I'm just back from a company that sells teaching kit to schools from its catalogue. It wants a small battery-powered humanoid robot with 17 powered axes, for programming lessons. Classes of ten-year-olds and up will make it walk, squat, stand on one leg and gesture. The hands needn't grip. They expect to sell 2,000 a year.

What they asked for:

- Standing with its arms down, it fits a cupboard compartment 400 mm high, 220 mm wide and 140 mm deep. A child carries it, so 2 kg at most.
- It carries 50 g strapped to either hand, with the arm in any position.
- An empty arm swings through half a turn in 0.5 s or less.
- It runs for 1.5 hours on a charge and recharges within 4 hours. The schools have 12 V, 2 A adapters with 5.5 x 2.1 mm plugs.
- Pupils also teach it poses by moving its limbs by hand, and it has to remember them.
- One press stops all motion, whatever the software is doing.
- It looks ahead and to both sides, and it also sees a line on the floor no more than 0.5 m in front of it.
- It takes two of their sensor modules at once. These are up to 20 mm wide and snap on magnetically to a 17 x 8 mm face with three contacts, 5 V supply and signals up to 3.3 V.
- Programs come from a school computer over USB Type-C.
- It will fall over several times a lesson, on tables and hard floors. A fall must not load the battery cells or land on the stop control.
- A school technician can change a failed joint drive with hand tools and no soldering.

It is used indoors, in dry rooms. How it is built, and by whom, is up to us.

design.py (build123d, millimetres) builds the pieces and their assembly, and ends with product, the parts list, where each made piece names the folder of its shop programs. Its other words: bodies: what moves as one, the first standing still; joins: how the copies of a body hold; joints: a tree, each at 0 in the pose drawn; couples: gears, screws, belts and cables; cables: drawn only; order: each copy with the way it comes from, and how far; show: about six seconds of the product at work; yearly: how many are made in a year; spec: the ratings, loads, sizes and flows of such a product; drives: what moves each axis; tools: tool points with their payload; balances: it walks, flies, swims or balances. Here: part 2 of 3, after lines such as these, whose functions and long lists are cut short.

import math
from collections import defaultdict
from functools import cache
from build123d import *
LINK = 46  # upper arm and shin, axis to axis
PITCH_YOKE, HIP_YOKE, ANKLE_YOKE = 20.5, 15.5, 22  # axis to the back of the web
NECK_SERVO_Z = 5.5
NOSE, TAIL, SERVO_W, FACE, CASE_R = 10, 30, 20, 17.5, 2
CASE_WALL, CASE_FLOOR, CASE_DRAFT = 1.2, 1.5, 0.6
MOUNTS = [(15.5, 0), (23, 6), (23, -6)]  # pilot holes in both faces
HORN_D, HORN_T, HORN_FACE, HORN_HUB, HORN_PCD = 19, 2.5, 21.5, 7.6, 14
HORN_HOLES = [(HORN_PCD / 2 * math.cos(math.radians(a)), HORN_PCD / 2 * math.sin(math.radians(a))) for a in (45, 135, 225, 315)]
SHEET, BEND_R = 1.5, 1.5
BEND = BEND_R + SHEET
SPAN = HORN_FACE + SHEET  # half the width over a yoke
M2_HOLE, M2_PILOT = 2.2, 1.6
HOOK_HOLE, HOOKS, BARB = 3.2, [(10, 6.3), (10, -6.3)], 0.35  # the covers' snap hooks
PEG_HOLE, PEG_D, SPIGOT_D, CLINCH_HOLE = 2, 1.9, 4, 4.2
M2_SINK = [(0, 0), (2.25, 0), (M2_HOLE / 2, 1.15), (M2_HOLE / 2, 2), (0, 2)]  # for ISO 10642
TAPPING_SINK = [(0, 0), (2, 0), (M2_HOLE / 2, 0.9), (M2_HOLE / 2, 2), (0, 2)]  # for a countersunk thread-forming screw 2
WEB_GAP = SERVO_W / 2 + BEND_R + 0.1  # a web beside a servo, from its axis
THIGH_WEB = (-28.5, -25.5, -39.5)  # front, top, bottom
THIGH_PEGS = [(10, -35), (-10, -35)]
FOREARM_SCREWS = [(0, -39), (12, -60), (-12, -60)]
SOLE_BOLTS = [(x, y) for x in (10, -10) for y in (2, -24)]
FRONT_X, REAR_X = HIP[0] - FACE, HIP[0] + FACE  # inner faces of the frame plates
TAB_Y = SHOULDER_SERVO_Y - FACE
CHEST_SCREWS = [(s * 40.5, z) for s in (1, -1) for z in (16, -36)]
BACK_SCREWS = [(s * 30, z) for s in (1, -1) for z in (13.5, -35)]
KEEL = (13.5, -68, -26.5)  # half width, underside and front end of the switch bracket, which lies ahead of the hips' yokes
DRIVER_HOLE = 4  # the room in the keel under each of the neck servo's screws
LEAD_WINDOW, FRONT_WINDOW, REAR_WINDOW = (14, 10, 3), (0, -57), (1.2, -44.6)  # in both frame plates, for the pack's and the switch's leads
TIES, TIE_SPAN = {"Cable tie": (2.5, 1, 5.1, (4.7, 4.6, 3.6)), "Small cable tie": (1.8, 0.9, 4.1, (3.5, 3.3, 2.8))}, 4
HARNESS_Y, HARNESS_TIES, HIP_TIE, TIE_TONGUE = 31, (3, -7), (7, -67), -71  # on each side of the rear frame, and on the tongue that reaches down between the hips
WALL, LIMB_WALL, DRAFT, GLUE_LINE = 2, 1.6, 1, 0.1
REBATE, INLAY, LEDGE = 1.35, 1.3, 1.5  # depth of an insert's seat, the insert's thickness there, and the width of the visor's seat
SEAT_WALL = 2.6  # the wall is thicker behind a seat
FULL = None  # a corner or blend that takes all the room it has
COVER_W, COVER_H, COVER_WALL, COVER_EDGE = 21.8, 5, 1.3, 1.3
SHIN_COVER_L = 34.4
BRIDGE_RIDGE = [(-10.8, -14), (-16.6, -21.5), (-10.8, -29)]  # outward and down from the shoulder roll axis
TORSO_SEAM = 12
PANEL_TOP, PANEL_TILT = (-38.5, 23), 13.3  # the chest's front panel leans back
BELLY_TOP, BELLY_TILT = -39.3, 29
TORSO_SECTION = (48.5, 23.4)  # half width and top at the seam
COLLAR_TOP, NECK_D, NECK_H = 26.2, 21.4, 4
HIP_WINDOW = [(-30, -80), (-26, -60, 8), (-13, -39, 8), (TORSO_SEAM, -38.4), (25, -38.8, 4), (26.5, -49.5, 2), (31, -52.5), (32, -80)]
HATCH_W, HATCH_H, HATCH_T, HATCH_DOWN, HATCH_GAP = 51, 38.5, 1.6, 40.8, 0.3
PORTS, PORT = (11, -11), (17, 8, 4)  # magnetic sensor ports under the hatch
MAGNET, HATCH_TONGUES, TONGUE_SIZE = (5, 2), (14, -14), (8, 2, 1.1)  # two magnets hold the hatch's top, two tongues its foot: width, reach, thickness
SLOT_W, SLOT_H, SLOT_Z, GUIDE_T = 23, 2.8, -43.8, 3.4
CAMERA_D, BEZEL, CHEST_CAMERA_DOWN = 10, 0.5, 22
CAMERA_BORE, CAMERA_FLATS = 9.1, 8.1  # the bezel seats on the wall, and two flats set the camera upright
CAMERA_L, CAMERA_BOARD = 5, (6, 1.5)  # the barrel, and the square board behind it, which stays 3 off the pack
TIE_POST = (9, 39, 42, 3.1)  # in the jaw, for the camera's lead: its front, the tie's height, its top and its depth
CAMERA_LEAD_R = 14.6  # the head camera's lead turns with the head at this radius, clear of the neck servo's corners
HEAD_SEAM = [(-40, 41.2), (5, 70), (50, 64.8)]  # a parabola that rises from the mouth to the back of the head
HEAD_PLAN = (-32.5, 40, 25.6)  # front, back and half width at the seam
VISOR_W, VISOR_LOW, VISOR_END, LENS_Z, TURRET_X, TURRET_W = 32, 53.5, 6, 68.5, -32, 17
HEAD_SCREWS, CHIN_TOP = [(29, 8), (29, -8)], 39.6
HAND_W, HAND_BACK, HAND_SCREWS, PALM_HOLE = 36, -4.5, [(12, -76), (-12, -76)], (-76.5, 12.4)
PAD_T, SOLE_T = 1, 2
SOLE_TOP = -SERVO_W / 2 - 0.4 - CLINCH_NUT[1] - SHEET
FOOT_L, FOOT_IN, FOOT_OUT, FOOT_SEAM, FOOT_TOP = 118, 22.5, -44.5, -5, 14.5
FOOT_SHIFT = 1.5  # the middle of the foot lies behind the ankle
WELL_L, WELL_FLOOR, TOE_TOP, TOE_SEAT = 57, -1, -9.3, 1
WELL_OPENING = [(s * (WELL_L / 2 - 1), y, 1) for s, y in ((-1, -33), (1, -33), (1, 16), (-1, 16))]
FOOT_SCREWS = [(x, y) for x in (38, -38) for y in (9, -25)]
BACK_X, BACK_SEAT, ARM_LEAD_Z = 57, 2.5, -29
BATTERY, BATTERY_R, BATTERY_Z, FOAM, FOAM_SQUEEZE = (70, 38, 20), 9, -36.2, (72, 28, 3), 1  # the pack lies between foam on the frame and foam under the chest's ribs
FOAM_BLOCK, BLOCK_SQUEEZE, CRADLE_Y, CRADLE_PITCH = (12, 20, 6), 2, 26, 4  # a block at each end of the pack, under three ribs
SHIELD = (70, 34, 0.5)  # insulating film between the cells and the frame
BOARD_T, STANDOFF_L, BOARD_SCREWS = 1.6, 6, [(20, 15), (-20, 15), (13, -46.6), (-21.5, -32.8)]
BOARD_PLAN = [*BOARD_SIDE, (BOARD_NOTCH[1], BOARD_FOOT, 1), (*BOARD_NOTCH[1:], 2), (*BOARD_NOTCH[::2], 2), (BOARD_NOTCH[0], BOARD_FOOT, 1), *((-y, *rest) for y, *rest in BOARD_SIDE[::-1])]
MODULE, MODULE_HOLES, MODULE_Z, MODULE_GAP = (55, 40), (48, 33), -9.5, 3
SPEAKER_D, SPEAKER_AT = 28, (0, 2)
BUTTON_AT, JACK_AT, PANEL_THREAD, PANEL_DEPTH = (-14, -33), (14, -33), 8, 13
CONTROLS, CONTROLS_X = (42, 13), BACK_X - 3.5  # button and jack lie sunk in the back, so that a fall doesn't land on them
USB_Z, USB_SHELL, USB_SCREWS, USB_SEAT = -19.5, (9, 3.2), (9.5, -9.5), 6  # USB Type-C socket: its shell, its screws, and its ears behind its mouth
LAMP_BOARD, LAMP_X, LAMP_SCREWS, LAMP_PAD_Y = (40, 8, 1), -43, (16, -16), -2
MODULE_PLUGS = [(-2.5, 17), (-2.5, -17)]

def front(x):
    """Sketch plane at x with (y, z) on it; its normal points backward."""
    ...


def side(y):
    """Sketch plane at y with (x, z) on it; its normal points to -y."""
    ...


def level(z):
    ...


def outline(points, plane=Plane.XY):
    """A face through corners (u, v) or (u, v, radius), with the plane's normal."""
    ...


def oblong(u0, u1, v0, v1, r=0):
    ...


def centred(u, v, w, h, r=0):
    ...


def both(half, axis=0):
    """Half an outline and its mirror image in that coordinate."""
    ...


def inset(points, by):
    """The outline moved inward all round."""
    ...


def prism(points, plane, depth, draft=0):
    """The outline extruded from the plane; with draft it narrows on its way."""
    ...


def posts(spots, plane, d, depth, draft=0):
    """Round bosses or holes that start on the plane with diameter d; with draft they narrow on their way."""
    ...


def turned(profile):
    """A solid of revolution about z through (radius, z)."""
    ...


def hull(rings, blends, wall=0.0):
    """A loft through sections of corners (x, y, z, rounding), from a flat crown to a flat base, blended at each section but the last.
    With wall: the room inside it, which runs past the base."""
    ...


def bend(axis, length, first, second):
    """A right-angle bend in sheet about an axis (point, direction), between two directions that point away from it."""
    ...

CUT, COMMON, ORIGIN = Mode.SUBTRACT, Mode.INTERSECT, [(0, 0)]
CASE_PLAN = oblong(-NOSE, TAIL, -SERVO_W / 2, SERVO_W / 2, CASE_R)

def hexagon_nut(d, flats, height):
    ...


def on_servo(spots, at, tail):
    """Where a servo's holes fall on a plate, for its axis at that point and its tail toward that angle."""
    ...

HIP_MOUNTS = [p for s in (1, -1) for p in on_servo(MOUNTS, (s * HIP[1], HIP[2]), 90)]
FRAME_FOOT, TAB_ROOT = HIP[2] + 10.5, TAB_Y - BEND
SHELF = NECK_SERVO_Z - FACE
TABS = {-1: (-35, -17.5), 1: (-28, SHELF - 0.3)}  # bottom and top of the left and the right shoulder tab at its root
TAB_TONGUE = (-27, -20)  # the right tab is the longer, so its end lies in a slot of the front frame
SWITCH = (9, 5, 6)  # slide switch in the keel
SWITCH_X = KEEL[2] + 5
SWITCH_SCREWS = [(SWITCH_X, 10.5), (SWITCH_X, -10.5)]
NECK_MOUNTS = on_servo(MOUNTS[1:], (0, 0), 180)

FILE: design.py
def shoulder_tab(plate_x, way, hand):
    """The tab that a frame plate folds over one shoulder servo's inner face, with its bend."""
    root, (low, high), top = plate_x + way * BEND_R, TABS[hand], SHELF - 0.3
    face, (under, over) = side(TAB_Y if hand > 0 else SHEET - TAB_Y), TAB_TONGUE
    if hand > 0:
        end = [(-9, low, 1), (-10, under, 1), (FRONT_X - SHEET, under, 0.6), (FRONT_X - SHEET, over, 0.6), (-10, over, 1), (-5, top, 2)]
    else:
        end = [(-3, low, 2), (9.5, -27, 2), (9.5, -20, 2), (2.5, top, 1.5), (-2.5, top, 1.5), (-7.5, high, 1)]
    with BuildPart() as part:
        extrude(outline([(root, low), *end, (root, high)], face), SHEET)
        add(posts(on_servo(MOUNTS, (0, 0), -90), face, M2_HOLE, SHEET), mode=CUT)
        add(bend(((root, hand * TAB_ROOT, low), (0, 0, 1)), high - low, (-way, 0, 0), (0, hand, 0)))
    return part.part


def hip_sinks(x, way):
    """The hip servos' screws lie sunk in both plates, as the pack lies before the one and the controller's live pins behind the other."""
    return [Location(Plane((x, y, z), z_dir=(way, 0, 0))) * turned(TAPPING_SINK) for y, z in HIP_MOUNTS]


def make_front_frame():
    """Carries both hip servos, the left shoulder servo, the neck servo and the main switch"""
    keel, keel_z, keel_end = KEEL
    flank = [(36, 19.5, 2), (44.5, 19.5, 3), (44.5, -40, 3), (36, FRAME_FOOT, 3), (keel, FRAME_FOOT, 2), (keel, keel_z + BEND)]
    left = [(TAB_ROOT, SHELF - BEND), (TAB_ROOT, TABS[-1][0] - 2, 0.8), (36, TABS[-1][0] - 2, 2), *flank]
    right = [(TAB_ROOT, SHELF - BEND), (TAB_ROOT, -17, 0.6), (14, -17, 2), (14, -30, 1), (36, -30, 2), *flank]
    plate, root = [*right, *((-y, *rest) for y, *rest in left[::-1])], FRONT_X - BEND
    (x, y), r = NECK_MOUNTS[1], DRIVER_HOLE / 2
    window = oblong(x - r, SWITCH_X + SWITCH[1] / 2 + 0.3, -y - r, y + r, r)  # the driver reaches the neck servo's screws through it, before the switch goes in
    with BuildPart() as part:
        extrude(outline(plate, front(FRONT_X)), -SHEET)
        add(posts(CHEST_SCREWS, front(FRONT_X), M2_HOLE, -SHEET) + hip_sinks(FRONT_X - SHEET, 1), mode=CUT)
        extrude(outline(centred(*FRONT_WINDOW, *LEAD_WINDOW), front(FRONT_X)), -SHEET, mode=CUT)
        extrude(outline(inset(oblong(TAB_Y - SHEET, TAB_Y, *TAB_TONGUE), -0.1), front(FRONT_X)), -SHEET, mode=CUT)
        add(shoulder_tab(FRONT_X, 1, -1))
        add(bend(((root, -TAB_ROOT, SHELF - BEND), (0, 1, 0)), 2 * TAB_ROOT, (1, 0, 0), (0, 0, 1)))
        extrude(outline(both([(root, TAB_ROOT), (root - 2.5, TAB_ROOT, 1), (root - 4.5, 9.5, 1), (-27, 9.5, 2)], 1), level(SHELF)), -SHEET)
        add(posts(NECK_MOUNTS, level(SHELF), M2_HOLE, -SHEET), mode=CUT)
        add(bend(((root, -keel, keel_z + BEND), (0, 1, 0)), 2 * keel, (1, 0, 0), (0, 0, -1)))
        extrude(outline(both([(root, keel), (keel_end, keel, 2)], 1), level(keel_z)), SHEET)
        extrude(outline(window, level(keel_z)), SHEET, mode=CUT)
        add(posts(SWITCH_SCREWS, level(keel_z), M2_HOLE, SHEET), mode=CUT)
    return part.part


COLLAR_Y, COLLAR_MIDDLE = 45.5, (NOSE - TAIL) / 2
COLLAR_SCREWS = [(y, z) for y, z in CHEST_SCREWS if y < 0]


def make_shoulder_collar():
    """Grips the outer end of the left shoulder servo and leads the arm's knocks into the front frame; turned over, it serves the right"""
    root, lug = FRONT_X + BEND, COLLAR_SCREWS[0][1] - COLLAR_MIDDLE
    plate = both([(FRONT_X + 0.1, lug - 4.6, 1), (root, lug - 4.6), (root, lug + 3), (0, lug + 3, 3), (12.5, lug - 3, 3)], 1)
    with BuildPart() as part:
        extrude(outline([(x, z + COLLAR_MIDDLE, *r) for x, z, *r in plate], side(-COLLAR_Y)), -SHEET)
        extrude(outline([(y, -x, r) for x, y, r in CASE_PLAN], side(-COLLAR_Y)), -SHEET, mode=CUT)
        for _, z in COLLAR_SCREWS:
            add(bend(((root, BEND - COLLAR_Y, z - 3), (0, 0, 1)), 6, (0, -1, 0), (-1, 0, 0)))
            extrude(outline([(BEND - COLLAR_Y, z - 3), (-37, z - 3, 1.5), (-37, z + 3, 1.5), (BEND - COLLAR_Y, z + 3)], front(FRONT_X)), SHEET)
        add(posts(COLLAR_SCREWS, front(FRONT_X), M2_HOLE, SHEET), mode=CUT)
    return part.part


def make_rear_frame():
    """Carries both hip servos, the right shoulder servo, the controller, the back shell and the harness's ties"""
    plate = [*both([(-12.5, 19.5, 1), (-15, 21, 1.5), (-25, 21, 1.5), (-27.5, 19.5, 1), (-36, 19.5, 3)][::-1]), (36, -9, 3), (TAB_ROOT, -9, 2), (TAB_ROOT, -29.6, 0.6), (36, -29.6, 2), (36, FRAME_FOOT, 3),
             *both([(HIP_TIE[0] + TIE_SPAN / 2, FRAME_FOOT, 3), (HIP_TIE[0] + TIE_SPAN / 2, TIE_TONGUE, 2)]), (-36, FRAME_FOOT, 3)]
    width, strap = (size + 1 for size in TIES["Cable tie"][:2])
    slots = [centred(s * HARNESS_Y, z + t * (TIE_SPAN + strap) / 2, width, strap, 0.4) for s in (1, -1) for z in HARNESS_TIES for t in (1, -1)]
    slots += [centred(s * (HIP_TIE[0] - (TIE_SPAN + strap) / 2), HIP_TIE[1], strap, width - 0.5, 0.4) for s in (1, -1)]
    with BuildPart() as part:
        extrude(outline(plate, front(REAR_X)), SHEET)
        add([prism(opening, front(REAR_X), SHEET) for opening in (centred(*REAR_WINDOW, *LEAD_WINDOW), *slots)], mode=CUT)
        add(hip_sinks(REAR_X + SHEET, -1), mode=CUT)
        add(posts(BACK_SCREWS + BOARD_SCREWS, front(REAR_X), CLINCH_HOLE, SHEET), mode=CUT)
        add(shoulder_tab(REAR_X, -1, 1))
    return part.part


# ================================================================ pivot covers and the arm's bridge
HOOK_RETURN = 0.28  # the barb's back rises at 55 degrees
HOOK_CREST = -SHEET - HOOK_RETURN - 0.1


def hook(x, y):
    """A springy post whose barb points away from the middle; both ramps slope, so that the cover can be prised off."""
    r, top, shank = HOOK_HOLE / 2 + BARB, COVER_H - COVER_WALL, HOOK_HOLE / 2 - 0.05
    post = turned([(0, top), (r + 0.06, top), (r, 0), (shank, 0), (shank, -SHEET), (r, HOOK_CREST + 0.1), (r, HOOK_CREST), (1.3, HOOK_CREST - 0.9), (0, HOOK_CREST - 0.9)])
    return Pos(x, y) * (post & prism(centred(0, math.copysign(2.1, y), 2.3, 3), level(top), -7, CASE_DRAFT))


def cap(plan, opening=None, rib=None):
    """A shallow cover that stands on a plate at z = 0 and snaps into it with two hooks."""
    with BuildPart() as part:
        extrude(outline(plan), COVER_H, taper=3)
        fillet(part.edges().group_by(Axis.Z)[-1], COVER_EDGE)
        add(prism(inset(plan, COVER_WALL), level(0), COVER_H - COVER_WALL, 3), mode=CUT)
        if opening:
            add(prism(opening, level(0), ARM_COVER_GAP), mode=CUT)
            add(prism(rib, level(0), COVER_H - COVER_WALL, -DRAFT))
        add([hook(x, y) for x, y in HOOKS])
    return part.part


PIVOT_COVER_PLAN = both([(-COVER_W / 2, COVER_W / 2, COVER_W / 2), (PITCH_YOKE, COVER_W / 2, 1.8)], 1)
SHIN_COVER_PLAN = both([(-COVER_W / 2, COVER_W / 2, COVER_W / 2), (SHIN_COVER_L, COVER_W / 2, 9)], 1)
ARM_COVER_PLAN = [(-COVER_W / 2, COVER_W / 2, COVER_W / 2), (25.5, COVER_W / 2, 4), (31, 3, 4), (35.6, -8.4, 1.8), (LINK + BRIDGE_RIDGE[1][1], BRIDGE_RIDGE[1][0] - 0.4, 1.8),
                  (17, -COVER_W / 2, 4), (-COVER_W / 2, -COVER_W / 2, COVER_W / 2)]
ARM_COVER_OPENING, ARM_COVER_GAP = oblong(20, 40, -4, 8.8), 2.2  # the rim clears the link plate's screws
ARM_COVER_RIB = [(18.6, -11.4), (20.6, -13.2), (20.6, -9.3), (18.6, -9.3)]  # with the rim, a socket for the bridge's tongue


def make_pivot_cover():
    return cap(PIVOT_COVER_PLAN)


def make_shin_cover():
    return cap(SHIN_COVER_PLAN)


def make_arm_cover():
    return cap(ARM_COVER_PLAN, ARM_COVER_OPENING, ARM_COVER_RIB)


def make_mirrored_arm_cover():
    with BuildPart() as part:
        add(mirror(make_arm_cover(), Plane.XZ, mode=Mode.PRIVATE))
    return part.part


def make_arm_bridge():
    """The ridge across the upper arm, whose lugs straddle the link plates and whose tongues the two arm covers trap; in the left upper arm's frame."""
    (foot, top), (peak, middle), (_, bottom) = BRIDGE_RIDGE
    length = 2 * SPAN - 0.2
    with BuildPart() as part:
        add(prism([(foot, top), (foot - 0.8, top - 0.1), (peak, middle, 1.5), (foot - 0.8, bottom + 0.1), (foot, bottom)], front(-length / 2), length))
        add(prism(centred(0, middle, length, 30), side(foot), 8, DRAFT), mode=COMMON)
        room = prism([(foot, top - 2), (peak + 2.4, middle), (foot, bottom + 2)], front(-length / 2), length)
        add(room & prism(centred(0, middle, length - 2 * COVER_WALL, 30), side(foot), 8, DRAFT), mode=CUT)
        add([prism([(foot, middle + 3.6), (foot - 2.9, middle), (foot, middle - 3.6)], front(s * (SPAN - 1)), s * 3.5) for s in (1, -1)])
        add([prism(centred(s * (SPAN + 1.28), middle, 2.44, 7.2), side(foot), -2.2, 3) for s in (1, -1)])
    return part.part


# ================================================================ forearm and hand, in the left forearm's frame: outward is -y
def forearm_skin(wall=0.0):
    def lifted(x, z, rise, r):
        return (x, -13 + 0.085 * (z - 7.5) + rise, z, r)

    back = [lifted(15.5, 7.5, 0, 5), lifted(19.5, -16, 0, 8), lifted(20.6, -59, 0, 8), lifted(15, -73.5, 0, 5)]
    shoulder = [lifted(18.4, 10, 3.6, 6), lifted(22.6, -16, 3.6, 8), lifted(22.9, -59.5, 3.6, 8), lifted(18.6, -76.3, 3.6, 5)]
    rim = [(19.6, 17, 11, 6), (23.3, 17, -16, 8), (23.8, 17, -66, 8), (21.6, 17, -101, 5)]
    return hull([both(back), both(shoulder), both(rim)], [1.5, 2], wall)


def forearm_rim():
    """All that lies beyond the shell's edge."""
    edge = [(-11.6, 40), (-11.6, -11.5, 5), (10.6, -18.5, 3), (14.6, -61, 8), (-5, -69.5, 5), (-5, -120), (50, -120), (50, 40)]
    return prism(edge, front(-60), 120)


FOREARM_BOSS = -WEB_GAP - SHEET
TONGUE = HAND_BACK - LIMB_WALL


def make_forearm_shell():
    with BuildPart() as part:
        add(forearm_skin())
        add(forearm_skin(LIMB_WALL), mode=CUT)
        add(forearm_rim(), mode=CUT)
        bosses = posts(FOREARM_SCREWS, side(FOREARM_BOSS), 5.4, 10, -DRAFT) + posts(HAND_SCREWS, side(TONGUE), 4.2, 15, -DRAFT)
        inside = forearm_skin(LIMB_WALL / 2)
        add([boss & inside for boss in bosses])
        add(posts(FOREARM_SCREWS, side(FOREARM_BOSS), SPIGOT_D, -SHEET, DRAFT))  # they pass through the bracket
        add(posts(FOREARM_SCREWS, side(-WEB_GAP), M2_PILOT + 0.05, 4.5, CASE_DRAFT) + posts(HAND_SCREWS, side(TONGUE), M2_PILOT + 0.05, 5.5, CASE_DRAFT), mode=CUT)
    return part.part


def liner_skin(wall=0.0):
    crown = [(17.5, 11.4, -31.6, 2), (16.6, 13.6, -62, 4)]
    rim = [(20.2, -WEB_GAP, -30.6, 2), (19.4, -WEB_GAP, -68, 5)]
    return hull([both(crown), both([(19.7, 8.5, -31.1, 2), (18.9, 8.5, -67.2, 5)]), both(rim)], [1, 2.5], wall)


LINER_SEAT = 2 - WEB_GAP
TONGUE_PLAN = both([(15.6, -66.8), (15.6, -80, 3)])


def under_tongue():
    return prism(inset(both([(TONGUE_PLAN[0][0], -65), TONGUE_PLAN[1]]), -0.05), side(TONGUE), 10, -DRAFT)


def make_forearm_liner():
    """The black cover on the forearm's inner side, with the tongue that locates the hand."""
    with BuildPart() as part:
        add(liner_skin())
        add(liner_skin(LIMB_WALL), mode=CUT)
        inside = liner_skin(LIMB_WALL / 2)
        add([tube & inside for tube in posts(FOREARM_SCREWS, side(-WEB_GAP), 6.6, -28, -0.6)])
        add(under_tongue(), mode=CUT)
        add(prism(TONGUE_PLAN, side(HAND_BACK), LIMB_WALL))
        add(posts([(0, PALM_HOLE[0])], side(HAND_BACK), PALM_HOLE[1] - 0.4, -7.5, DRAFT))
        add(posts([(0, PALM_HOLE[0])], side(TONGUE), PALM_HOLE[1] - 0.4 - 2 * LIMB_WALL, -7.5, DRAFT), mode=CUT)
        add(posts(FOREARM_SCREWS, side(LINER_SEAT), 4.2, -28, -0.6), mode=CUT)
        add(posts(FOREARM_SCREWS, side(-WEB_GAP), M2_HOLE, -3) + posts(HAND_SCREWS, side(HAND_BACK), M2_HOLE, LIMB_WALL), mode=CUT)
        add(posts([(0, PALM_HOLE[0])], side(HAND_BACK), M2_HOLE, -8, -DRAFT), mode=CUT)
    return part.part


HAND_OUTER = [(HAND_BACK, -60), (HAND_BACK, -93, 4), (10.6, -106.4)]
HAND_INNER = [(13.2, -106.4), (13.2, -96.5, 1.5), (3, -88, 3), (3, -84, 3), (6.6, -78, 3), (5, -60)]
HAND_PLAN = both([(HAND_W / 2, -68.6, 2), (HAND_W / 2, -105.4, 2)])
FINGER_GROOVES, HAND_SEAT = (-10.8, 0, 10.8), HAND_BACK + 3.4
PALM_DIMPLES, DIMPLE_D, DIMPLE_FLOOR = [(7 * k, -85.2) for k in range(-2, 3)], 1.4, 2.4


def palm_room(wall=LIMB_WALL):
    under = [(-10, -60), (-10, -90), *((p[0] - wall * 1.1, *p[1:]) for p in [(3, -90), *HAND_INNER[3:]])]
    return prism(under, front(-20), 40) & prism(centred(0, -77.4, HAND_W - 2 * wall - 0.4, 17.6 - 2 * wall, 1), side(HAND_BACK - 1), -14, DRAFT)


def make_hand():
    with BuildPart() as part:
        add(prism(HAND_OUTER + HAND_INNER, front(-HAND_W), 2 * HAND_W))
        add(prism(HAND_PLAN, side(HAND_BACK), -20, DRAFT), mode=COMMON)
        add(palm_room().cut(*(prism(centred(x * 1.25, z, 12.8, 6.8, 3.3), side(HAND_BACK - 1), -14, -DRAFT) for x, z in HAND_SCREWS)), mode=CUT)
        floor = prism([(HAND_BACK + WALL, -80), (HAND_BACK + WALL, -92.2, 3), (16, -108.8), (16, -80)], front(-HAND_W), 2 * HAND_W)
        add([prism(centred(x, -95.2, 7.4, 17, 1), side(15), 20, DRAFT) & floor for x in FINGER_GROOVES], mode=CUT)
        add(posts([(0, PALM_HOLE[0])], side(HAND_BACK), PALM_HOLE[1], -14, -DRAFT), mode=CUT)
        add(posts(HAND_SCREWS, side(HAND_SEAT), 4.2, -12, -DRAFT) + posts(HAND_SCREWS, side(HAND_BACK), M2_HOLE, -4), mode=CUT)
        add(posts(PALM_DIMPLES, side(DIMPLE_FLOOR), DIMPLE_D, -2, -3), mode=CUT)
    return part.part


# ================================================================ thigh shells, in the left thigh's frame: outward is -y
THIGH_SEAM = [(-6, -15.8), (-12.8, -27.5, 3), (-12.8, -36, 3), (-4.6, -43.6)]
THIGH_SCREWS = [(20.9, -31.7), (-24, -31.7)]  # inner and outer; they draw the two shells together round the link
THIGH_JOINT = THIGH_SEAM[1][0]
THIGH_SEAT = THIGH_JOINT + LIMB_WALL


def across(corners):
    """A section from corners (x, inner y, outer y, z, rounding)."""
    return [(x, inner, z, r) for x, inner, _, z, r in corners] + [(x, outer, z, r) for x, _, outer, z, r in corners[::-1]]


def thigh_skin(wall=0.0):
    crown = [(-31.6, 18.4, -19.5, -25, 4), (-31.6, 18, -19.5, -36, 3), (-31.6, 15, -17, -44.6, 4)]
    waist = [(-22, 22.6, -27.6, -12, 3), (-25.5, 22.6, -27.6, -38, 6), (-24.6, 22.3, -25.4, -51.6, 4)]
    base = [(2, 23.1, -28.2, -2, 3), (2, 23.3, -28.4, -42, 6), (2, 20.5, -22, -78.2, 3)]
    return hull([across(crown), across(waist), across(base)], [1.5, 2.5], wall)


def thigh_rim():
    """All that lies behind the front shell's edge."""
    return prism([(-24, 5), (-22.4, -12.6), *THIGH_SEAM, (-13.2, -52, 8), (-13.6, -70), (-13.2, -110), (40, -110), (40, 5)], side(60), 120)


def thigh_notch():
    """Lets the hip's roll yoke pass when the leg is raised."""
    return prism([(18.6, 0), (16, -31.5, 7), (-18.5, -31.5, 7), (-21, 0)], front(-36), 28, -DRAFT)


def make_left_thigh_front():
    with BuildPart() as part:
        add(thigh_skin())
        add(thigh_skin(LIMB_WALL), mode=CUT)
        inside = thigh_skin(LIMB_WALL / 2)
        add([boss & inside for boss in posts(THIGH_PEGS, front(THIGH_WEB[0]), 3.6, -4) + posts(THIGH_SCREWS[:1], front(THIGH_JOINT), 3.4, -20, -0.5) + posts(THIGH_SCREWS[1:], front(THIGH_JOINT), 4.8, -20, -0.5)])
        add([thigh_rim(), thigh_notch()], mode=CUT)
        add(posts(THIGH_PEGS, front(THIGH_WEB[0]), PEG_D, SHEET))  # they locate the shell on the link
        add(posts(THIGH_SCREWS, front(THIGH_JOINT), 1.28, -5), mode=CUT)
    return part.part


def make_right_thigh_front():
    with BuildPart() as part:
        add(mirror(make_left_thigh_front(), Plane.XZ, mode=Mode.PRIVATE))
    return part.part


def thigh_rear_skin(wall=0.0):
    crown = [(10.6, 21, -22, -10, 2), (-2.4, 21, -22, -50, 2)]
    waist = [(7, 22.6, -27.4, -8, 2), (-7, 22.6, -27.4, -52, 2)]
    return hull([across(crown), across(waist), across([(-20, 23.1, -28, -6, 2), (-20, 23.1, -28, -54, 2)])], [1.2, 1.5], wall)


def thigh_rear_plan():
    return prism([*THIGH_SEAM, (40, -44.6), (40, -14.8)], side(60), 120)


def thigh_screw_wells():
    """The inner one is a slot, as there is no room for a wall beside it."""
    y, z = THIGH_SCREWS[0]
    return [prism(oblong(y - 1.7, y + 5, z - 1.7, z + 1.7), front(THIGH_SEAT), 25, -0.6), *posts(THIGH_SCREWS[1:], front(THIGH_SEAT), 3.4, 25, -0.6)]


def make_left_thigh_rear():
    with BuildPart() as part:
        add(thigh_rear_skin())
        add(thigh_rear_skin(LIMB_WALL), mode=CUT)
        inside = thigh_rear_skin(LIMB_WALL / 2)
        y, z = THIGH_SCREWS[0]
        pads = [prism(centred(s * (FACE + SHEET / 2), -24.6, SHEET, 4), front(1.8), 6, -DRAFT) for s in (1, -1)]  # they bear on the link's rear edges
        add([boss & inside for boss in (prism(centred(y + 1.5, z, 6, 5.6), front(THIGH_JOINT), 20, -0.5), *posts(THIGH_SCREWS[1:], front(THIGH_JOINT), 5.6, 20, -0.5), *pads)])
        add(thigh_rear_plan(), mode=COMMON)
        add(prism(centred(0, -48, 38, 19, 2), front(20), -30), mode=CUT)  # clears the knee servo and its lead
        add(thigh_screw_wells() + posts(THIGH_SCREWS, front(THIGH_JOINT), 1.8, LIMB_WALL), mode=CUT)
    return part.part


def make_right_thigh_rear():
    with BuildPart() as part:
        add(mirror(make_left_thigh_rear(), Plane.XZ, mode=Mode.PRIVATE))
    return part.part


# ================================================================ foot, in the left foot's frame: outward is -y
FOOT_RING = both([(FOOT_L / 2, FOOT_IN, FOOT_SEAM, 11), (FOOT_L / 2, FOOT_OUT, FOOT_SEAM, 16)])
SOLE_UNDER = SOLE_TOP - SOLE_T
SOLE_PLAN = both([(FOOT_L / 2 - 3, FOOT_IN - 1.6, 10), (FOOT_L / 2 - 3, FOOT_OUT + 3, 15)])


def foot_skin(wall=0.0):
    crown = [(33, 15.5, FOOT_TOP, 2), (33, -31, FOOT_TOP, 2)]
    brow = [(55.5, 20.8, 4, 9), (55.5, -38, 4, 16)]
    return hull([both(crown), both(brow), FOOT_RING], [3, 2.5], wall)


def foot_well(wall=0.0):
    return prism(both([(WELL_L / 2 + wall + 1, 25), (WELL_L / 2 + wall, WELL_FLOOR - wall, 0.6)]), side(40), 100)


def make_foot_shell():
    """The same at toe and heel, so that one shell serves both feet."""
    with BuildPart() as part:
        add(foot_skin())
        add(foot_skin(WALL) - foot_well(WALL), mode=CUT)
        inside = foot_skin(WALL / 2)
        add([boss & inside for boss in posts(FOOT_SCREWS, level(FOOT_SEAM), 4.2, 22, -DRAFT)])
        add([foot_well(), prism(WELL_OPENING, level(FOOT_SEAM), 10)], mode=CUT)
        add(posts(FOOT_SCREWS, level(FOOT_SEAM), M2_PILOT + 0.1, 8, DRAFT), mode=CUT)
    return part.part


def sole_skin(wall=0.0):
    return hull([[(x, y, SOLE_UNDER, r) for x, y, r in SOLE_PLAN], FOOT_RING], [2], wall)


def toe_window(play=0.0):
    middle = (FOOT_IN + FOOT_OUT) / 2 + 0.5
    window = [(middle + y, *rest) for y, *rest in both([(29, SOLE_UNDER - 3), (25, TOE_TOP, 5)])]
    return prism(inset(window, play), front(5.5 - play - FOOT_L / 2), -10)


def make_left_sole():
    with BuildPart() as part:
        add(sole_skin())
        add(sole_skin(SOLE_T), mode=CUT)
        add(posts(FOOT_SCREWS, level(FOOT_SEAM), 7, SOLE_TOP - FOOT_SEAM - 0.5, -DRAFT))
        add([prism(centred(x, (FOOT_IN + FOOT_OUT) / 2, 1.2, 58), level(SOLE_TOP - 0.5), 3.5) for x in (31, -31)])  # ribs
        add(toe_window() - sole_skin(TOE_SEAT), mode=CUT)
        add(posts(FOOT_SCREWS, level(FOOT_SEAM - SHEET), 4.2, SOLE_UNDER - FOOT_SEAM, -DRAFT) + posts(FOOT_SCREWS, level(FOOT_SEAM), M2_HOLE, -SHEET), mode=CUT)
        add([Pos(x - FOOT_SHIFT, y, SOLE_UNDER) * turned(M2_SINK) for x, y in SOLE_BOLTS], mode=CUT)
    return part.part


def make_right_sole():
    with BuildPart() as part:
        add(mirror(make_left_sole(), Plane.XZ, mode=Mode.PRIVATE))
    return part.part


def make_left_toe():
    with BuildPart() as part:
        add(sole_skin())
        add(sole_skin(TOE_SEAT - GLUE_LINE / 2), mode=CUT)
        add(toe_window(GLUE_LINE), mode=COMMON)
    return part.part


def make_right_toe():
    with BuildPart() as part:
        add(mirror(make_left_toe(), Plane.XZ, mode=Mode.PRIVATE))
    return part.part


def make_sole_pad():
    with BuildPart() as part:
        extrude(outline(inset(SOLE_PLAN, 2.6), level(SOLE_UNDER)), -PAD_T)
        add(posts(FOOT_SCREWS, level(SOLE_UNDER), 5, -PAD_T), mode=CUT)
    return part.part


# ================================================================ torso, in its own frame
def panel_x(z):
    return PANEL_TOP[0] + (z - PANEL_TOP[1]) * math.tan(math.radians(PANEL_TILT))


def belly_x(z):
    return panel_x(BELLY_TOP) + (BELLY_TOP - z) * math.tan(math.radians(BELLY_TILT))


def facing(x, z, tilt):
    """A plane on the torso's front at (x, z), with u across and v up; its normal points inward."""
    return Plane((x, 0, z), x_dir=(0, 1, 0), z_dir=(math.cos(math.radians(tilt)), 0, math.sin(math.radians(tilt))))


PANEL = facing(*PANEL_TOP, -PANEL_TILT)
HATCH = PANEL.shift_origin(PANEL.from_local_coords((0, -HATCH_DOWN)))
BELLY = facing(panel_x(BELLY_TOP), BELLY_TOP, BELLY_TILT)
CHEST_LENS = BELLY.shift_origin(BELLY.from_local_coords((0, -CHEST_CAMERA_DOWN))).offset(0.25)
HATCH_PLAN = centred(0, 0, HATCH_W, HATCH_H, 2.5)
HATCH_SINK = HATCH_T + 1
HATCH_MAGNETS, MAGNET_X = [(19, -5), (-19, -5)], -41.3
HATCH_FOOT = HATCH.origin.Z - HATCH_H / 2 * math.cos(math.radians(PANEL_TILT))
PORT_FACE = HATCH.shift_origin(HATCH.from_local_coords((0, -4.4))).offset(HATCH_SINK)  # the ports lie flush in the floor under the hatch
PORT_Z = PORT_FACE.offset(PORT[2] / 2).origin.Z
BIB, BIB_SEAM = [(28.4, 25.2, 2), (21, 5.5, 3)], (0.9, 0.5)  # half the collar's front; width and depth of the seam round it
COLLAR_SEAM = (-27, 0.3)  # across the collar: a step, which leaves the mould where a groove would not
LENS_PANEL = (11.4, 9, 0.5)  # the sunk tongue under the chest's lens: width, reach and depth


def chest_skin(wall=0.0):
    half, top = TORSO_SECTION
    panel = [(panel_x(22.5), 45.8, 22.5, 2), (panel_x(-30), 37.2, -30, 8), (panel_x(BELLY_TOP), 30, BELLY_TOP, 6)]
    flank = [(-20, half - 0.5, top - 0.5, 2.5), (-24, half - 0.7, -58, 9), (belly_x(-68.5), 36, -68.5, 8)]
    seam = [(TORSO_SEAM, half, top, 2.5), (TORSO_SEAM, half, -59.5, 9), (TORSO_SEAM, 37.5, -69.5, 8)]
    return hull([both(panel, 1), both(flank, 1), both(seam, 1)], [2.5, 8], wall)


def collar_skin(wall=0.0):
    bib = [(panel_x(z) - 2.1, y, z, r) for y, z, r in BIB]
    return hull([both(bib, 1), both([(-30, 29.2, COLLAR_TOP - 0.6, 2), (-30, 22, 4, 3)], 1), both([(TORSO_SEAM, 30, COLLAR_TOP, 2), (TORSO_SEAM, 23, 3, 3)], 1)], [2.5, 3], wall)


def torso_openings():
    """For the hips, the shoulder horns and the neck, each open toward the seam."""
    r = NECK_D / 2 + 0.7
    slot = [(-r, r, r), (TORSO_SEAM, r + 0.4), (18, r - 1, 3), (18, 1 - r, 3), (TORSO_SEAM, -r - 0.4), (-r, -r, r)]
    wide = CAMERA_LEAD_R + 2  # behind the neck, the camera's lead swings through the head's whole turn
    neck = both([(-r, r, r - 4), (-4, r), (-2.5, wide, 1.5), (TORSO_SEAM, wide + 0.3), (wide, 8, 6)], 1)
    return [prism(HIP_WINDOW, side(60), 120), prism(neck, level(15), 25), *(prism(slot, side(s * 40), -s * 30) for s in (1, -1))]

def light_slot(play=0.0):
    return inset(both([(SLOT_W / 2 + 0.6, SLOT_Z + SLOT_H / 2, 0.4), (SLOT_W / 2 - 2, SLOT_Z - SLOT_H / 2, 1)]), play)


def lens_bore(mouth, start=-1, length=5, play=0.0):
    plane = mouth.offset(start)
    return posts(ORIGIN, plane, CAMERA_BORE - play, length)[0] & prism(centred(0, 0, CAMERA_FLATS - play, CAMERA_D), plane, length)


def lens_panel():
    """It follows the belly's curve, and leaves a seat for the bezel."""
    (width, reach, depth), mouth = LENS_PANEL, CHEST_LENS.offset(-2)
    return prism(both([(width / 2, 0), (width / 2, -reach, 5)]), mouth, 5) - posts(ORIGIN, mouth, CAMERA_D + 0.4, 5)[0] - chest_skin(depth)


def hatch_recess(wall=0.0):
    """Its walls follow the line of draw, so that it leaves the mould."""
    rim = inset(centred(0, HATCH.origin.Z, HATCH_W, HATCH_H * math.cos(math.radians(PANEL_TILT)), 2.5), -HATCH_GAP - wall - 0.2)
    return prism(rim, front(-60), 25, DRAFT) & prism(centred(0, 0, 90, 90), HATCH.offset(HATCH_SINK + wall), -20)


def port_pockets(wall=0.0):
    """Their walls follow the line of draw, and their floors lean with the ports."""
    floor = prism(centred(0, 0, 90, 90), PORT_FACE.offset(PORT[2] + wall), -PORT[2] - wall - (1 if not wall else -1))
    return [prism(centred(y, PORT_Z, PORT[0] + 0.3 + 2 * wall, PORT[1] + 1 + 2 * wall, 3.8 + wall), front(-55), 20) & floor for y in PORTS]


def hatch_tongues(play=0.0):
    """With play: their pockets, which are open to the inside of the chest."""
    width, reach, thickness = TONGUE_SIZE
    depth = prism(centred(0, 0, 90, 90), HATCH.offset(HATCH_SINK - thickness - play / 8), 8 if play else thickness)
    return [prism(centred(y, HATCH_FOOT, width + play, 2 * reach + 2 * play, 0.5), front(-60), 25) & depth for y in HATCH_TONGUES]


def battery_cradle():
    """Six forks guide the pack's top and underside, and two ribs its ends. In front they stay 4 off the cells and press on the foam blocks, so that a fall's load goes round the pack to the frame"""
    length, height, _ = BATTERY
    forks = [prism(oblong(y - 0.5, y + 0.5, -68, BATTERY_Z + height / 2 + 6), front(BATTERY_X + 1), -28, -0.5) for s in (1, -1) for k in (-1, 0, 1) for y in [s * CRADLE_Y + k * CRADLE_PITCH]]
    floor = BATTERY_X - BATTERY[2] / 2 - FOAM_BLOCK[2] + BLOCK_SQUEEZE
    pocket = prism(oblong(floor, FRONT_X, BATTERY_Z - height / 2 - 0.1, BATTERY_Z + height / 2 + 0.1, BATTERY_R), side(length / 2), length)
    ends = [prism(centred(s * (length / 2 + 2.9), CHEST_SCREWS[1][1], 5.2, 1.1), front(BATTERY_X + 4), -26, -0.5) for s in (1, -1)]
    return [fork - pocket for fork in forks] + ends


def make_chest():
    with BuildPart() as part:
        add(chest_skin())
        add(prism(inset(both(BIB), -BIB_SEAM[0]), front(-46), 10, DRAFT) & prism(centred(0, 0, 90, 90), PANEL.offset(BIB_SEAM[1]), -10), mode=CUT)
        ahead = prism(centred(0, 0, 90, 90), front(COLLAR_SEAM[0]), -30)
        add([collar_skin() - ahead, collar_skin(COLLAR_SEAM[1]) & ahead])
        add([chest_skin(WALL) - hatch_recess(WALL), collar_skin(WALL) - hatch_recess(WALL)], mode=CUT)
        inside = chest_skin(WALL / 2)
        bosses = posts(CHEST_SCREWS, front(FRONT_X - SHEET), 4.2, -40, -0.6) + posts([(y, SLOT_Z) for y in LAMP_SCREWS], front(LAMP_X), 4.2, -12, -DRAFT)
        add([boss & inside for boss in bosses + battery_cradle()])
        add(port_pockets(1.3))
        add(posts(HATCH_MAGNETS, front(MAGNET_X + MAGNET[1] + 1.4), MAGNET[0] + 2.6, -MAGNET[1] - 1.3) + posts(HATCH_MAGNETS, front(MAGNET_X + 1.4), MAGNET[0] + 5, -2))
        add([hatch_recess(), lens_bore(CHEST_LENS), *torso_openings()], mode=CUT)
        add(posts(ORIGIN, CHEST_LENS, LENS_PANEL[0] - 0.2, -2), mode=CUT)
        add(lens_panel(), mode=CUT)
        add(port_pockets() + hatch_tongues(0.6), mode=CUT)
        add([prism(centred(y, PORT_Z, 5.4, 3.4, 0.8), front(-48), 10) for y in PORTS], mode=CUT)  # for the ports' leads with their plugs
        add(posts(HATCH_MAGNETS, front(MAGNET_X + MAGNET[1] + 0.1), MAGNET[0] + 0.1, -4) + posts(HATCH_MAGNETS, front(MAGNET_X + 0.1), MAGNET[0] + 3, -3), mode=CUT)
        add(prism(light_slot(), front(-56), 10), mode=CUT)
        add(posts(CHEST_SCREWS, front(FRONT_X - SHEET), M2_PILOT + 0.1, -7.6, CASE_DRAFT) + posts([(y, SLOT_Z) for y in LAMP_SCREWS], front(LAMP_X), M2_PILOT, -5.6), mode=CUT)
    return part.part


def make_hatch():
    """In the torso's frame; it swings out at the top and lifts off its tongues."""
    rim = centred(0, HATCH.origin.Z, HATCH_W, HATCH_H * math.cos(math.radians(PANEL_TILT)), 2.5)
    top = rim[2][1]
    with BuildPart() as part:
        add(prism(centred(0, -3, HATCH_W, HATCH_H + 6, 2.6), HATCH, HATCH_SINK))  # its top edge is square to the panel, to swing clear
        add(prism(rim, front(-60), 25), mode=COMMON)
        add(prism(HATCH_PLAN, HATCH.offset(HATCH_T), 2) & prism(inset(rim, 2), front(-60), 25), mode=CUT)
        add(prism(both([(11.6, top + 1), (9, top - 3, 1.5)]), front(-60), 25), mode=CUT)  # finger notch
        add([boss & prism(HATCH_PLAN, HATCH.offset(HATCH_T / 2), 6) for boss in posts(HATCH_MAGNETS, front(MAGNET_X), MAGNET[0] + 2.4, -5)])
        add(posts(HATCH_MAGNETS, front(MAGNET_X), MAGNET[0] + 0.1, -MAGNET[1]), mode=CUT)
        add(hatch_tongues())
    return part.part


def make_light_guide():
    with BuildPart() as part:
        add(prism(light_slot(GLUE_LINE), front(-45), -8, CASE_DRAFT))
        add(prism(centred(0, SLOT_Z, SLOT_W + 3.6, SLOT_H - 2 * GLUE_LINE), front(-45), -8, CASE_DRAFT) & prism(centred(0, -10, 60, 40), BELLY.offset(WALL + 0.05), GUIDE_T))  # its ears seat inside the chest
        add(prism(centred(0, -10, 60, 40), BELLY, GUIDE_T), mode=COMMON)
    return part.part


def back_skin(wall=0.0):
    half, top = TORSO_SECTION
    rear = [(BACK_X, half - 1, top - 0.8, 3), (BACK_X, half - 3, -43, 8)]
    return hull([both(rear, 1), both([(TORSO_SEAM, half, top, 2.5), (TORSO_SEAM, half, -63, 12)], 1)], [3], wall)


def nape_skin(wall=0.0):
    """The collar's end behind the neck."""
    return hull([both([(38, 26, 21.5, 2), (38, 20, 8, 3)], 1), both([(31, 29.4, COLLAR_TOP - 0.4, 2), (31, 22, 4, 3)], 1), both([(TORSO_SEAM, 30, COLLAR_TOP, 2), (TORSO_SEAM, 23, 3, 3)], 1)], [1, 2], wall)


def arm_lead_notches():
    """The arms' leads leave under the shoulders"""
    return [prism(centred(TORSO_SEAM, ARM_LEAD_Z, 15, 4, 1.8), side(s * 42), -s * 10) for s in (1, -1)]


def controls_recess(wall=0.0):
    width, height = (size + 2 * wall for size in CONTROLS)
    return prism(centred(0, BUTTON_AT[1], width, height, height / 2 - 1), front(CONTROLS_X - wall), 8, -3)


def make_back():
    seat = REAR_X + STANDOFF_L
    grille = [(SPEAKER_AT[0] + r * math.cos(2 * math.pi * k / count), SPEAKER_AT[1] + r * math.sin(2 * math.pi * k / count)) for r, count in ((0, 1), (4.6, 6), (9.2, 12)) for k in range(count)]
    with BuildPart() as part:
        add([back_skin(), nape_skin()])
        add([back_skin(WALL) - controls_recess(WALL), nape_skin(WALL)], mode=CUT)
        add(posts([(y, USB_Z) for y in USB_SCREWS], front(BACK_X - USB_SEAT), 4.2, USB_SEAT - WALL / 2, -DRAFT))
        add(posts(BACK_SCREWS, front(seat), 7.8, BACK_X - seat - WALL / 2, -0.6))
        add(posts([SPEAKER_AT], front(BACK_X - WALL / 2), SPEAKER_D + 2.8, -WALL / 2 - 2.8))
        add(posts([SPEAKER_AT], front(BACK_X - WALL - 1), SPEAKER_D + 0.2, -2) + posts([SPEAKER_AT], front(BACK_X - WALL), SPEAKER_D - 4, -2), mode=CUT)
        add([*torso_openings(), *arm_lead_notches(), controls_recess()], mode=CUT)
        add(posts([(y, USB_Z) for y in USB_SCREWS], front(BACK_X - USB_SEAT), M2_PILOT, USB_SEAT - 1), mode=CUT)
        add(prism(centred(0, USB_Z, USB_SHELL[0] + 0.4, USB_SHELL[1] + 0.4, 1.6), front(BACK_X), -WALL), mode=CUT)
        add(posts(BACK_SCREWS, front(seat + BACK_SEAT), 5.4, BACK_X - seat, -0.6) + posts(BACK_SCREWS, front(seat), 2.8, BACK_SEAT), mode=CUT)
        add(posts(grille, front(BACK_X), 2.6, -WALL) + posts([BUTTON_AT, JACK_AT], front(CONTROLS_X), PANEL_THREAD + 0.2, -WALL), mode=CUT)
        add([prism(centred(s * 30, z, 18, 1.8, 0.9), front(BACK_X), -WALL) for s in (1, -1) for z in range(-24, 6, 4)], mode=CUT)  # vents
        add([prism(centred(s * 20, z, 9, 1.8, 0.9), front(BACK_X), -WALL) for s in (1, -1) for z in range(8, 18, 4)], mode=CUT)  # over the heat sink's tall fins
    return part.part


# ================================================================ head, in the torso's frame
NECK_FOOT = NECK_SERVO_Z + HORN_FACE
HEAD_LENS = front(TURRET_X).shift_origin((TURRET_X, 0, LENS_Z))
JAW_FLOOR, NECK_SKIRT = NECK_FOOT + NECK_H, NECK_FOOT - HORN_T + 0.3


def seam_z(x):
    (x0, z0), (_, z1), (x2, z2) = HEAD_SEAM
    t = (x - x0) / (x2 - x0)
    return (1 - t) ** 2 * z0 + 2 * t * (1 - t) * z1 + t * t * z2


def under_seam(lift=0.0):
    curve = [Vector(x, -50, z + lift) for x, z in HEAD_SEAM]
    corners = [curve[-1], Vector(80, -50, curve[-1].Z), Vector(80, -50, -20), Vector(-70, -50, -20), Vector(-70, -50, curve[0].Z), curve[0]]
    return Solid.extrude(Face(Wire([Edge.make_bezier(*curve), *(Edge.make_line(a, b) for a, b in zip(corners, corners[1:]))])), (0, 100, 0))


def egg(x0, x1, half, z, follow):
    """A section of the head; it follows the seam's rise by that share."""
    length = x1 - x0
    plan = [(x0, 0.45 * half), (x0 + 0.27 * length, half), (x1 - 0.33 * length, half), (x1, 0.4 * half)]
    return both([(x, y, z + follow * (seam_z(x) - seam_z(0)), FULL) for x, y in plan], 1)


def head_half(rings, far, wall):
    """The loft runs on through the seam, where it is cut."""
    seam = egg(*HEAD_PLAN, seam_z(0), 1)
    past = [(*(b + (b - a) * 0.45 for a, b in zip(p[:3], q[:3])), FULL) for p, q in zip(rings[-1], seam)]
    return hull([*rings, past, [(x, y, far, FULL) for x, y, *_ in past]], [FULL] * len(rings) + [0.5], wall)


@cache
def crown_skin(wall=0.0):
    return head_half([egg(-8, 19, 12, 84.3, 0), egg(-20.5, 30, 18.2, 80.8, 0.1), egg(-30.5, 37.6, 23.4, 70.5, 0.6)], 25, wall)


@cache
def jaw_skin(wall=0.0):
    return head_half([egg(-21, 14.5, 16, JAW_FLOOR, 0), egg(-31.5, 28.5, 23, 43.5, 0.4)], 90, wall)


def visor_window(play=0.0):
    half = VISOR_W / 2
    window = prism(inset(both([(half + 0.3, 100), (half - 0.6, VISOR_LOW + 3.5, 8), (3, VISOR_LOW - 0.3, 8)]), play), front(-45), 90)
    return window & prism(inset(both([(-50, 24), (-16, 24), (VISOR_END, 9, 6)], 1), play), level(100), -55, DRAFT)


def mouth_window(play=0.0):
    low = seam_z(HEAD_PLAN[0])
    return prism(inset(both([(12, low - 2), (8, low + 2.6, 1)]), play), front(-40), 15)


def chin_window(play=0.0):
    return prism(inset(both([(-40, 9, 8), (-11.5, 12.6)], 1), play), level(20), 30) & prism(inset(both([(13, 20), (12.6, CHIN_TOP, 8)]), play), front(-45), 40)


def turret(wall=0.0):
    face = [(TURRET_X, y, z, r) for y, z, r in both([(TURRET_W / 2, LENS_Z + TURRET_W / 2, 7.5), (TURRET_W / 2 - 0.6, VISOR_LOW + 3.8, 3)])]
    return hull([face, [(-8, y * 1.25, z + (2.5 if z > LENS_Z else -26), r) for _, y, z, r in face]], [0.8], wall)


HEAD_SCREW_Z = round(seam_z(HEAD_SCREWS[0][0]))


def make_crown():
    with BuildPart() as part:
        add(crown_skin())
        add([crown_skin(WALL), under_seam()], mode=CUT)
        add([boss & crown_skin(WALL / 2) for boss in posts(HEAD_SCREWS, level(HEAD_SCREW_Z), 4.2, 30, -0.6)])
        add((crown_skin(WALL / 2) - crown_skin(SEAT_WALL)) & visor_window(-LEDGE))
        add([visor_window(LEDGE), mouth_window()], mode=CUT)
        add(visor_window() - crown_skin(REBATE), mode=CUT)
        add(posts(HEAD_SCREWS, level(HEAD_SCREW_Z), M2_PILOT, 7), mode=CUT)
    return part.part


def make_visor():
    with BuildPart() as part:
        add([crown_skin(), turret()])
        add([crown_skin(WALL), turret(WALL)], mode=CUT)
        add(visor_window(GLUE_LINE), mode=COMMON)
        add(crown_skin(INLAY) - visor_window(LEDGE + GLUE_LINE), mode=CUT)
        add(lens_bore(HEAD_LENS), mode=CUT)
    return part.part


def make_mouth():
    with BuildPart() as part:
        add(crown_skin())
        add(mouth_window(GLUE_LINE), mode=COMMON)
        add([crown_skin(WALL), under_seam()], mode=CUT)
    return part.part


def camera_way():
    """The head camera's lead leaves behind the neck; its JST SH plug, 5 x 2.8, passes"""
    return prism(centred(CAMERA_LEAD_R, 0, 3.4, 6, 0.8), level(JAW_FLOOR - 1), 12, -DRAFT)


def seam_ribs():
    """They rise past the seam and locate the crown; the front two back the mouth"""
    spots = [(-30, y, 8, 1.1) for y in (5, -5)] + [(x, s * 22.5, 1.1, 8) for x in (-8, 14) for s in (1, -1)]
    ribs = [prism(centred(*spot), level(seam_z(spot[0]) + 2), -22, -0.5) & jaw_skin(WALL - 0.5) for spot in spots]
    return [rib - (rib - under_seam(-GLUE_LINE) - crown_skin(WALL + GLUE_LINE)) for rib in ribs]


def make_jaw():
    with BuildPart() as part:
        add(jaw_skin())
        add(jaw_skin(WALL), mode=CUT)
        add(under_seam(), mode=COMMON)
        add([tube & jaw_skin(WALL / 2) for tube in posts(HEAD_SCREWS, level(HEAD_SCREW_Z), 6.6, -30, -0.6)])
        add(posts(HEAD_SCREWS, level(HEAD_SCREW_Z - SHEET), 4.2, -40, -0.6) + posts(HEAD_SCREWS, level(HEAD_SCREW_Z), M2_HOLE, -SHEET), mode=CUT)
        add((jaw_skin(WALL / 2) - jaw_skin(SEAT_WALL)) & chin_window(-1))
        add(chin_window() - jaw_skin(REBATE), mode=CUT)
        add(seam_ribs())
        add(prism(oblong(TIE_POST[0], TIE_POST[0] + TIE_POST[3], -TIE_SPAN / 2, TIE_SPAN / 2, 0.3), level(JAW_FLOOR + WALL - 0.3), TIE_POST[2] - JAW_FLOOR - WALL, 0.5))
        add(posts(HORN_HOLES, level(JAW_FLOOR), M2_HOLE, WALL + 0.5) + posts(HORN_HOLES, level(JAW_FLOOR + WALL), 4.4, 2), mode=CUT)
        add(camera_way(), mode=CUT)
    return part.part


def make_chin():
    with BuildPart() as part:
        add(jaw_skin())
        add(chin_window(GLUE_LINE), mode=COMMON)
        add(jaw_skin(INLAY), mode=CUT)
    return part.part


def make_neck():
    """A spacer on the neck servo's horn, with a skirt that hides and centres it."""
    with BuildPart() as part:
        add(posts(ORIGIN, level(NECK_SKIRT), NECK_D, JAW_FLOOR - NECK_SKIRT, 0.6))
        add(posts(ORIGIN, level(NECK_SKIRT), HORN_D + 0.2, NECK_FOOT - NECK_SKIRT), mode=CUT)
        add(posts(ORIGIN, level(NECK_FOOT), 9, NECK_H, DRAFT) + posts(HORN_HOLES, level(NECK_FOOT), M2_HOLE, NECK_H), mode=CUT)
    return part.part


# ================================================================ boards and bought electrics, in the torso's frame unless they stand on z = 0
BOARD_X = REAR_X + STANDOFF_L
MODULE_X = BOARD_X + BOARD_T + MODULE_GAP
MODULE_T, CHIP_H = 1.2, 2.2
MODULE_SCREWS = [(s * MODULE_HOLES[0] / 2, MODULE_Z + t * MODULE_HOLES[1] / 2) for s in (1, -1) for t in (1, -1)]
CHIP, THERMAL_PAD, PAD_SQUEEZE = (2, 0, 15, 15), 1, 0.2
SINK_FOOT, SINK_BASE = (21, CHIP_H + THERMAL_PAD - PAD_SQUEEZE), 2  # the feet's inner side and height: they stand on the module round its screws and set the pad's squeeze
SINK_TOP, SINK_L = SINK_FOOT[1] + SINK_BASE, 38  # it ends above the button and the jack
FIN_T, FIN_PITCH, FIN_TOPS = 1.4, 5.5, (11, 11, 14, 14)  # from the middle outward; the low ones lie under the speaker and the USB socket
SINK_NOTCH = (20.5, 13.5, 3.5)  # between the feet, so that no metal covers the module's antenna: inner side, half length and corner radius
SHIELD_X = FRONT_X - SHEET - FOAM[2] + FOAM_SQUEEZE - SHIELD[2]
BATTERY_X = SHIELD_X - BATTERY[2] / 2


def make_controller_board():
    with BuildPart() as part:
        extrude(outline(BOARD_PLAN), BOARD_T)
        add(posts(BOARD_SCREWS + MODULE_SCREWS, level(0), 2.7, BOARD_T), mode=CUT)
    return part.part


def make_lamp_board():
    length, width, thickness = LAMP_BOARD
    with BuildPart() as part:
        extrude(outline(centred(0, 0, length, width, 1)), thickness)
        add(posts([(y, 0) for y in LAMP_SCREWS], level(0), M2_HOLE, thickness), mode=CUT)
    return part.part


def make_linux_module():
    """Raspberry Pi Compute Module 4 form: 55 x 40, holes on 48 x 33, two 100-pin connectors."""
    with BuildPart() as part:
        extrude(outline(centred(0, 0, *MODULE, 3)), MODULE_T)
        add(posts([(y, z - MODULE_Z) for y, z in MODULE_SCREWS], level(0), 2.7, MODULE_T), mode=CUT)
        add([prism(centred(x, y, w, h), level(MODULE_T), high) for x, y, w, h, high in ((*CHIP, CHIP_H), (-13, 0, 10, 15, 1), (2, 14, 12, 8, 1), (17, 0, 9, 12, 1.6))])
        add([prism(centred(x, y, 22, 3), level(0), -0.9) for x, y in MODULE_PLUGS])
    return part.part


def heat_sink_section():
    (foot, under), edge = SINK_FOOT, MODULE[0] / 2
    fins = [p for k, top in enumerate(FIN_TOPS) for x in [(k + 0.5) * FIN_PITCH - FIN_T / 2] for p in ((x, SINK_TOP), (x, top), (x + FIN_T, top), (x + FIN_T, SINK_TOP))]
    return both([*fins, (edge, SINK_TOP), (edge, 0), (foot, 0), (foot, under)])


def make_heat_sink():
    """It stands on the module at z = 0, and the module's four screws hold both."""
    inner, half, r = SINK_NOTCH
    with BuildPart() as part:
        extrude(outline(heat_sink_section(), side(SINK_L / 2)), SINK_L)
        add([prism(centred(s * (inner + 10), 0, 20, 2 * half, r), level(0), SINK_TOP) for s in (1, -1)], mode=CUT)
        add(posts([(y, z - MODULE_Z) for y, z in MODULE_SCREWS], level(0), 2.7, SINK_TOP), mode=CUT)
    return part.part


def make_thermal_pad():
    with BuildPart() as part:
        extrude(outline(centred(*CHIP)), THERMAL_PAD)
    return part.part


def make_standoff():
    """Self-clinching, M2.5; its flush head is drawn at the barrel's size"""
    with BuildPart() as part:
        add(turned(oblong(1.25, CLINCH_HOLE / 2, 0, STANDOFF_L)))
    return part.part


def make_module_spacer():
    """Tapped spacer M2.5 that is soldered to the controller."""
    with BuildPart() as part:
        add(turned(oblong(1.25, 2.5, 0, MODULE_GAP)))
    return part.part


def make_battery():
    with BuildPart() as part:
        extrude(outline(centred(0, 0, BATTERY[2], BATTERY[1], BATTERY_R), side(BATTERY[0] / 2)), BATTERY[0])
    return part.part


def make_foam_pad():
    with BuildPart() as part:
        extrude(outline(centred(0, 0, *FOAM[:2], 2)), FOAM[2])
    return part.part


def make_foam_block():
    with BuildPart() as part:
        extrude(outline(centred(0, 0, *FOAM_BLOCK[:2], 2)), FOAM_BLOCK[2])
    return part.part


def make_battery_shield():
    with BuildPart() as part:
        extrude(outline(centred(0, 0, *SHIELD[:2], 3)), SHIELD[2])
    return part.part


def make_camera():
    """The lens looks along -z."""
    with BuildPart() as part:
        add(turned([(0, 0), (CAMERA_D / 2, 0), (CAMERA_D / 2, -BEZEL, 0.3), (3.6, -BEZEL), (2.4, -0.1), (1.6, -0.35), (0, -0.45)]))
        add(lens_bore(Plane.XY, 0, CAMERA_L, GLUE_LINE))
        add(prism(centred(0, 0, CAMERA_BOARD[0], CAMERA_BOARD[0]), level(CAMERA_L), CAMERA_BOARD[1]))
    return part.part


def make_sensor_port():
    with BuildPart() as part:
        add(prism(centred(0, 0, *PORT[:2], PORT[1] / 2), level(0), PORT[2]))
        add(posts([(x, 0) for x in (-2.5, 0, 2.5)], level(0), 1.4, -0.4))
        add(posts([(x, 0) for x in (-6, 6)], level(0), 3.4, 0.2), mode=CUT)
    return part.part


def make_magnet():
    with BuildPart() as part:
        add(posts(ORIGIN, level(0), *MAGNET))
    return part.part


def make_speaker():
    """The rim lies on z = 0, and the sound goes to +z."""
    with BuildPart() as part:
        add(turned([(0, -5), (6.75, -5), (6.75, -3.2), (11, -3.2), (SPEAKER_D / 2, -1.4), (SPEAKER_D / 2, 0), (12, 0), (12, -0.6), (5, -1.6), (0, -0.8)]))
    return part.part


def panel_barrel(face):
    """A barrel with an M8 x 1 neck behind the panel's face at z = 0, and that profile in front of it."""
    with BuildPart() as part:
        add(turned([(0, -PANEL_DEPTH), (3.25, -PANEL_DEPTH), (3.25, -8), (PANEL_THREAD / 2, -8), (PANEL_THREAD / 2, 0), (5, 0), *face]))
    return part.part


def make_stop_button():
    return panel_barrel([(5, 1, 0.4), (3.2, 1), (3.2, 2, 0.5), (0, 2)])


def make_charging_jack():
    """Socket for a 5.5 x 2.1 plug."""
    return panel_barrel([(5, 2, 0.4), (2.85, 2), (2.85, -7.5), (1, -7.5), (1, 0), (0, 0)])


def make_usb_socket():
    """USB Type-C panel socket with a moulded body and two ears; its mouth lies on z = 0."""
    with BuildPart() as part:
        add(prism(centred(0, 0, *USB_SHELL, 1.5), level(0), -WALL - 0.2))
        add(prism(centred(0, 0, 12, 6, 1), level(-WALL - 0.2), -7))
        add(prism(centred(0, 0, 25, 6, 2.5), level(-USB_SEAT), -SHEET))
        add(posts([(y, 0) for y in USB_SCREWS], level(-USB_SEAT), M2_HOLE, -SHEET), mode=CUT)
        add(prism(centred(0, 0, 8.34, 2.56, 1.2), level(0), -6.2), mode=CUT)
        add(prism(centred(0, 0, 6.7, 0.7), level(-6.2), 4.5))
    return part.part


def make_panel_nut():
    return hexagon_nut(PANEL_THREAD, 10, 2)


def make_main_switch():
    """Its flange lies on z = 0, the slider below it."""
    length, width, height = SWITCH
    with BuildPart() as part:
        add(prism(centred(0, 0, width, length), level(0), height))
        add(prism(centred(0, 0, width + 2, 2 * SWITCH_SCREWS[0][1] + 5, 0.8), level(0), -0.6))
        add(posts([(0, y) for _, y in SWITCH_SCREWS], level(0), M2_HOLE, -0.6), mode=CUT)
        add(prism(centred(0, 1.5, 3, 3.5, 0.4), level(-0.6), -1.6))
    return part.part
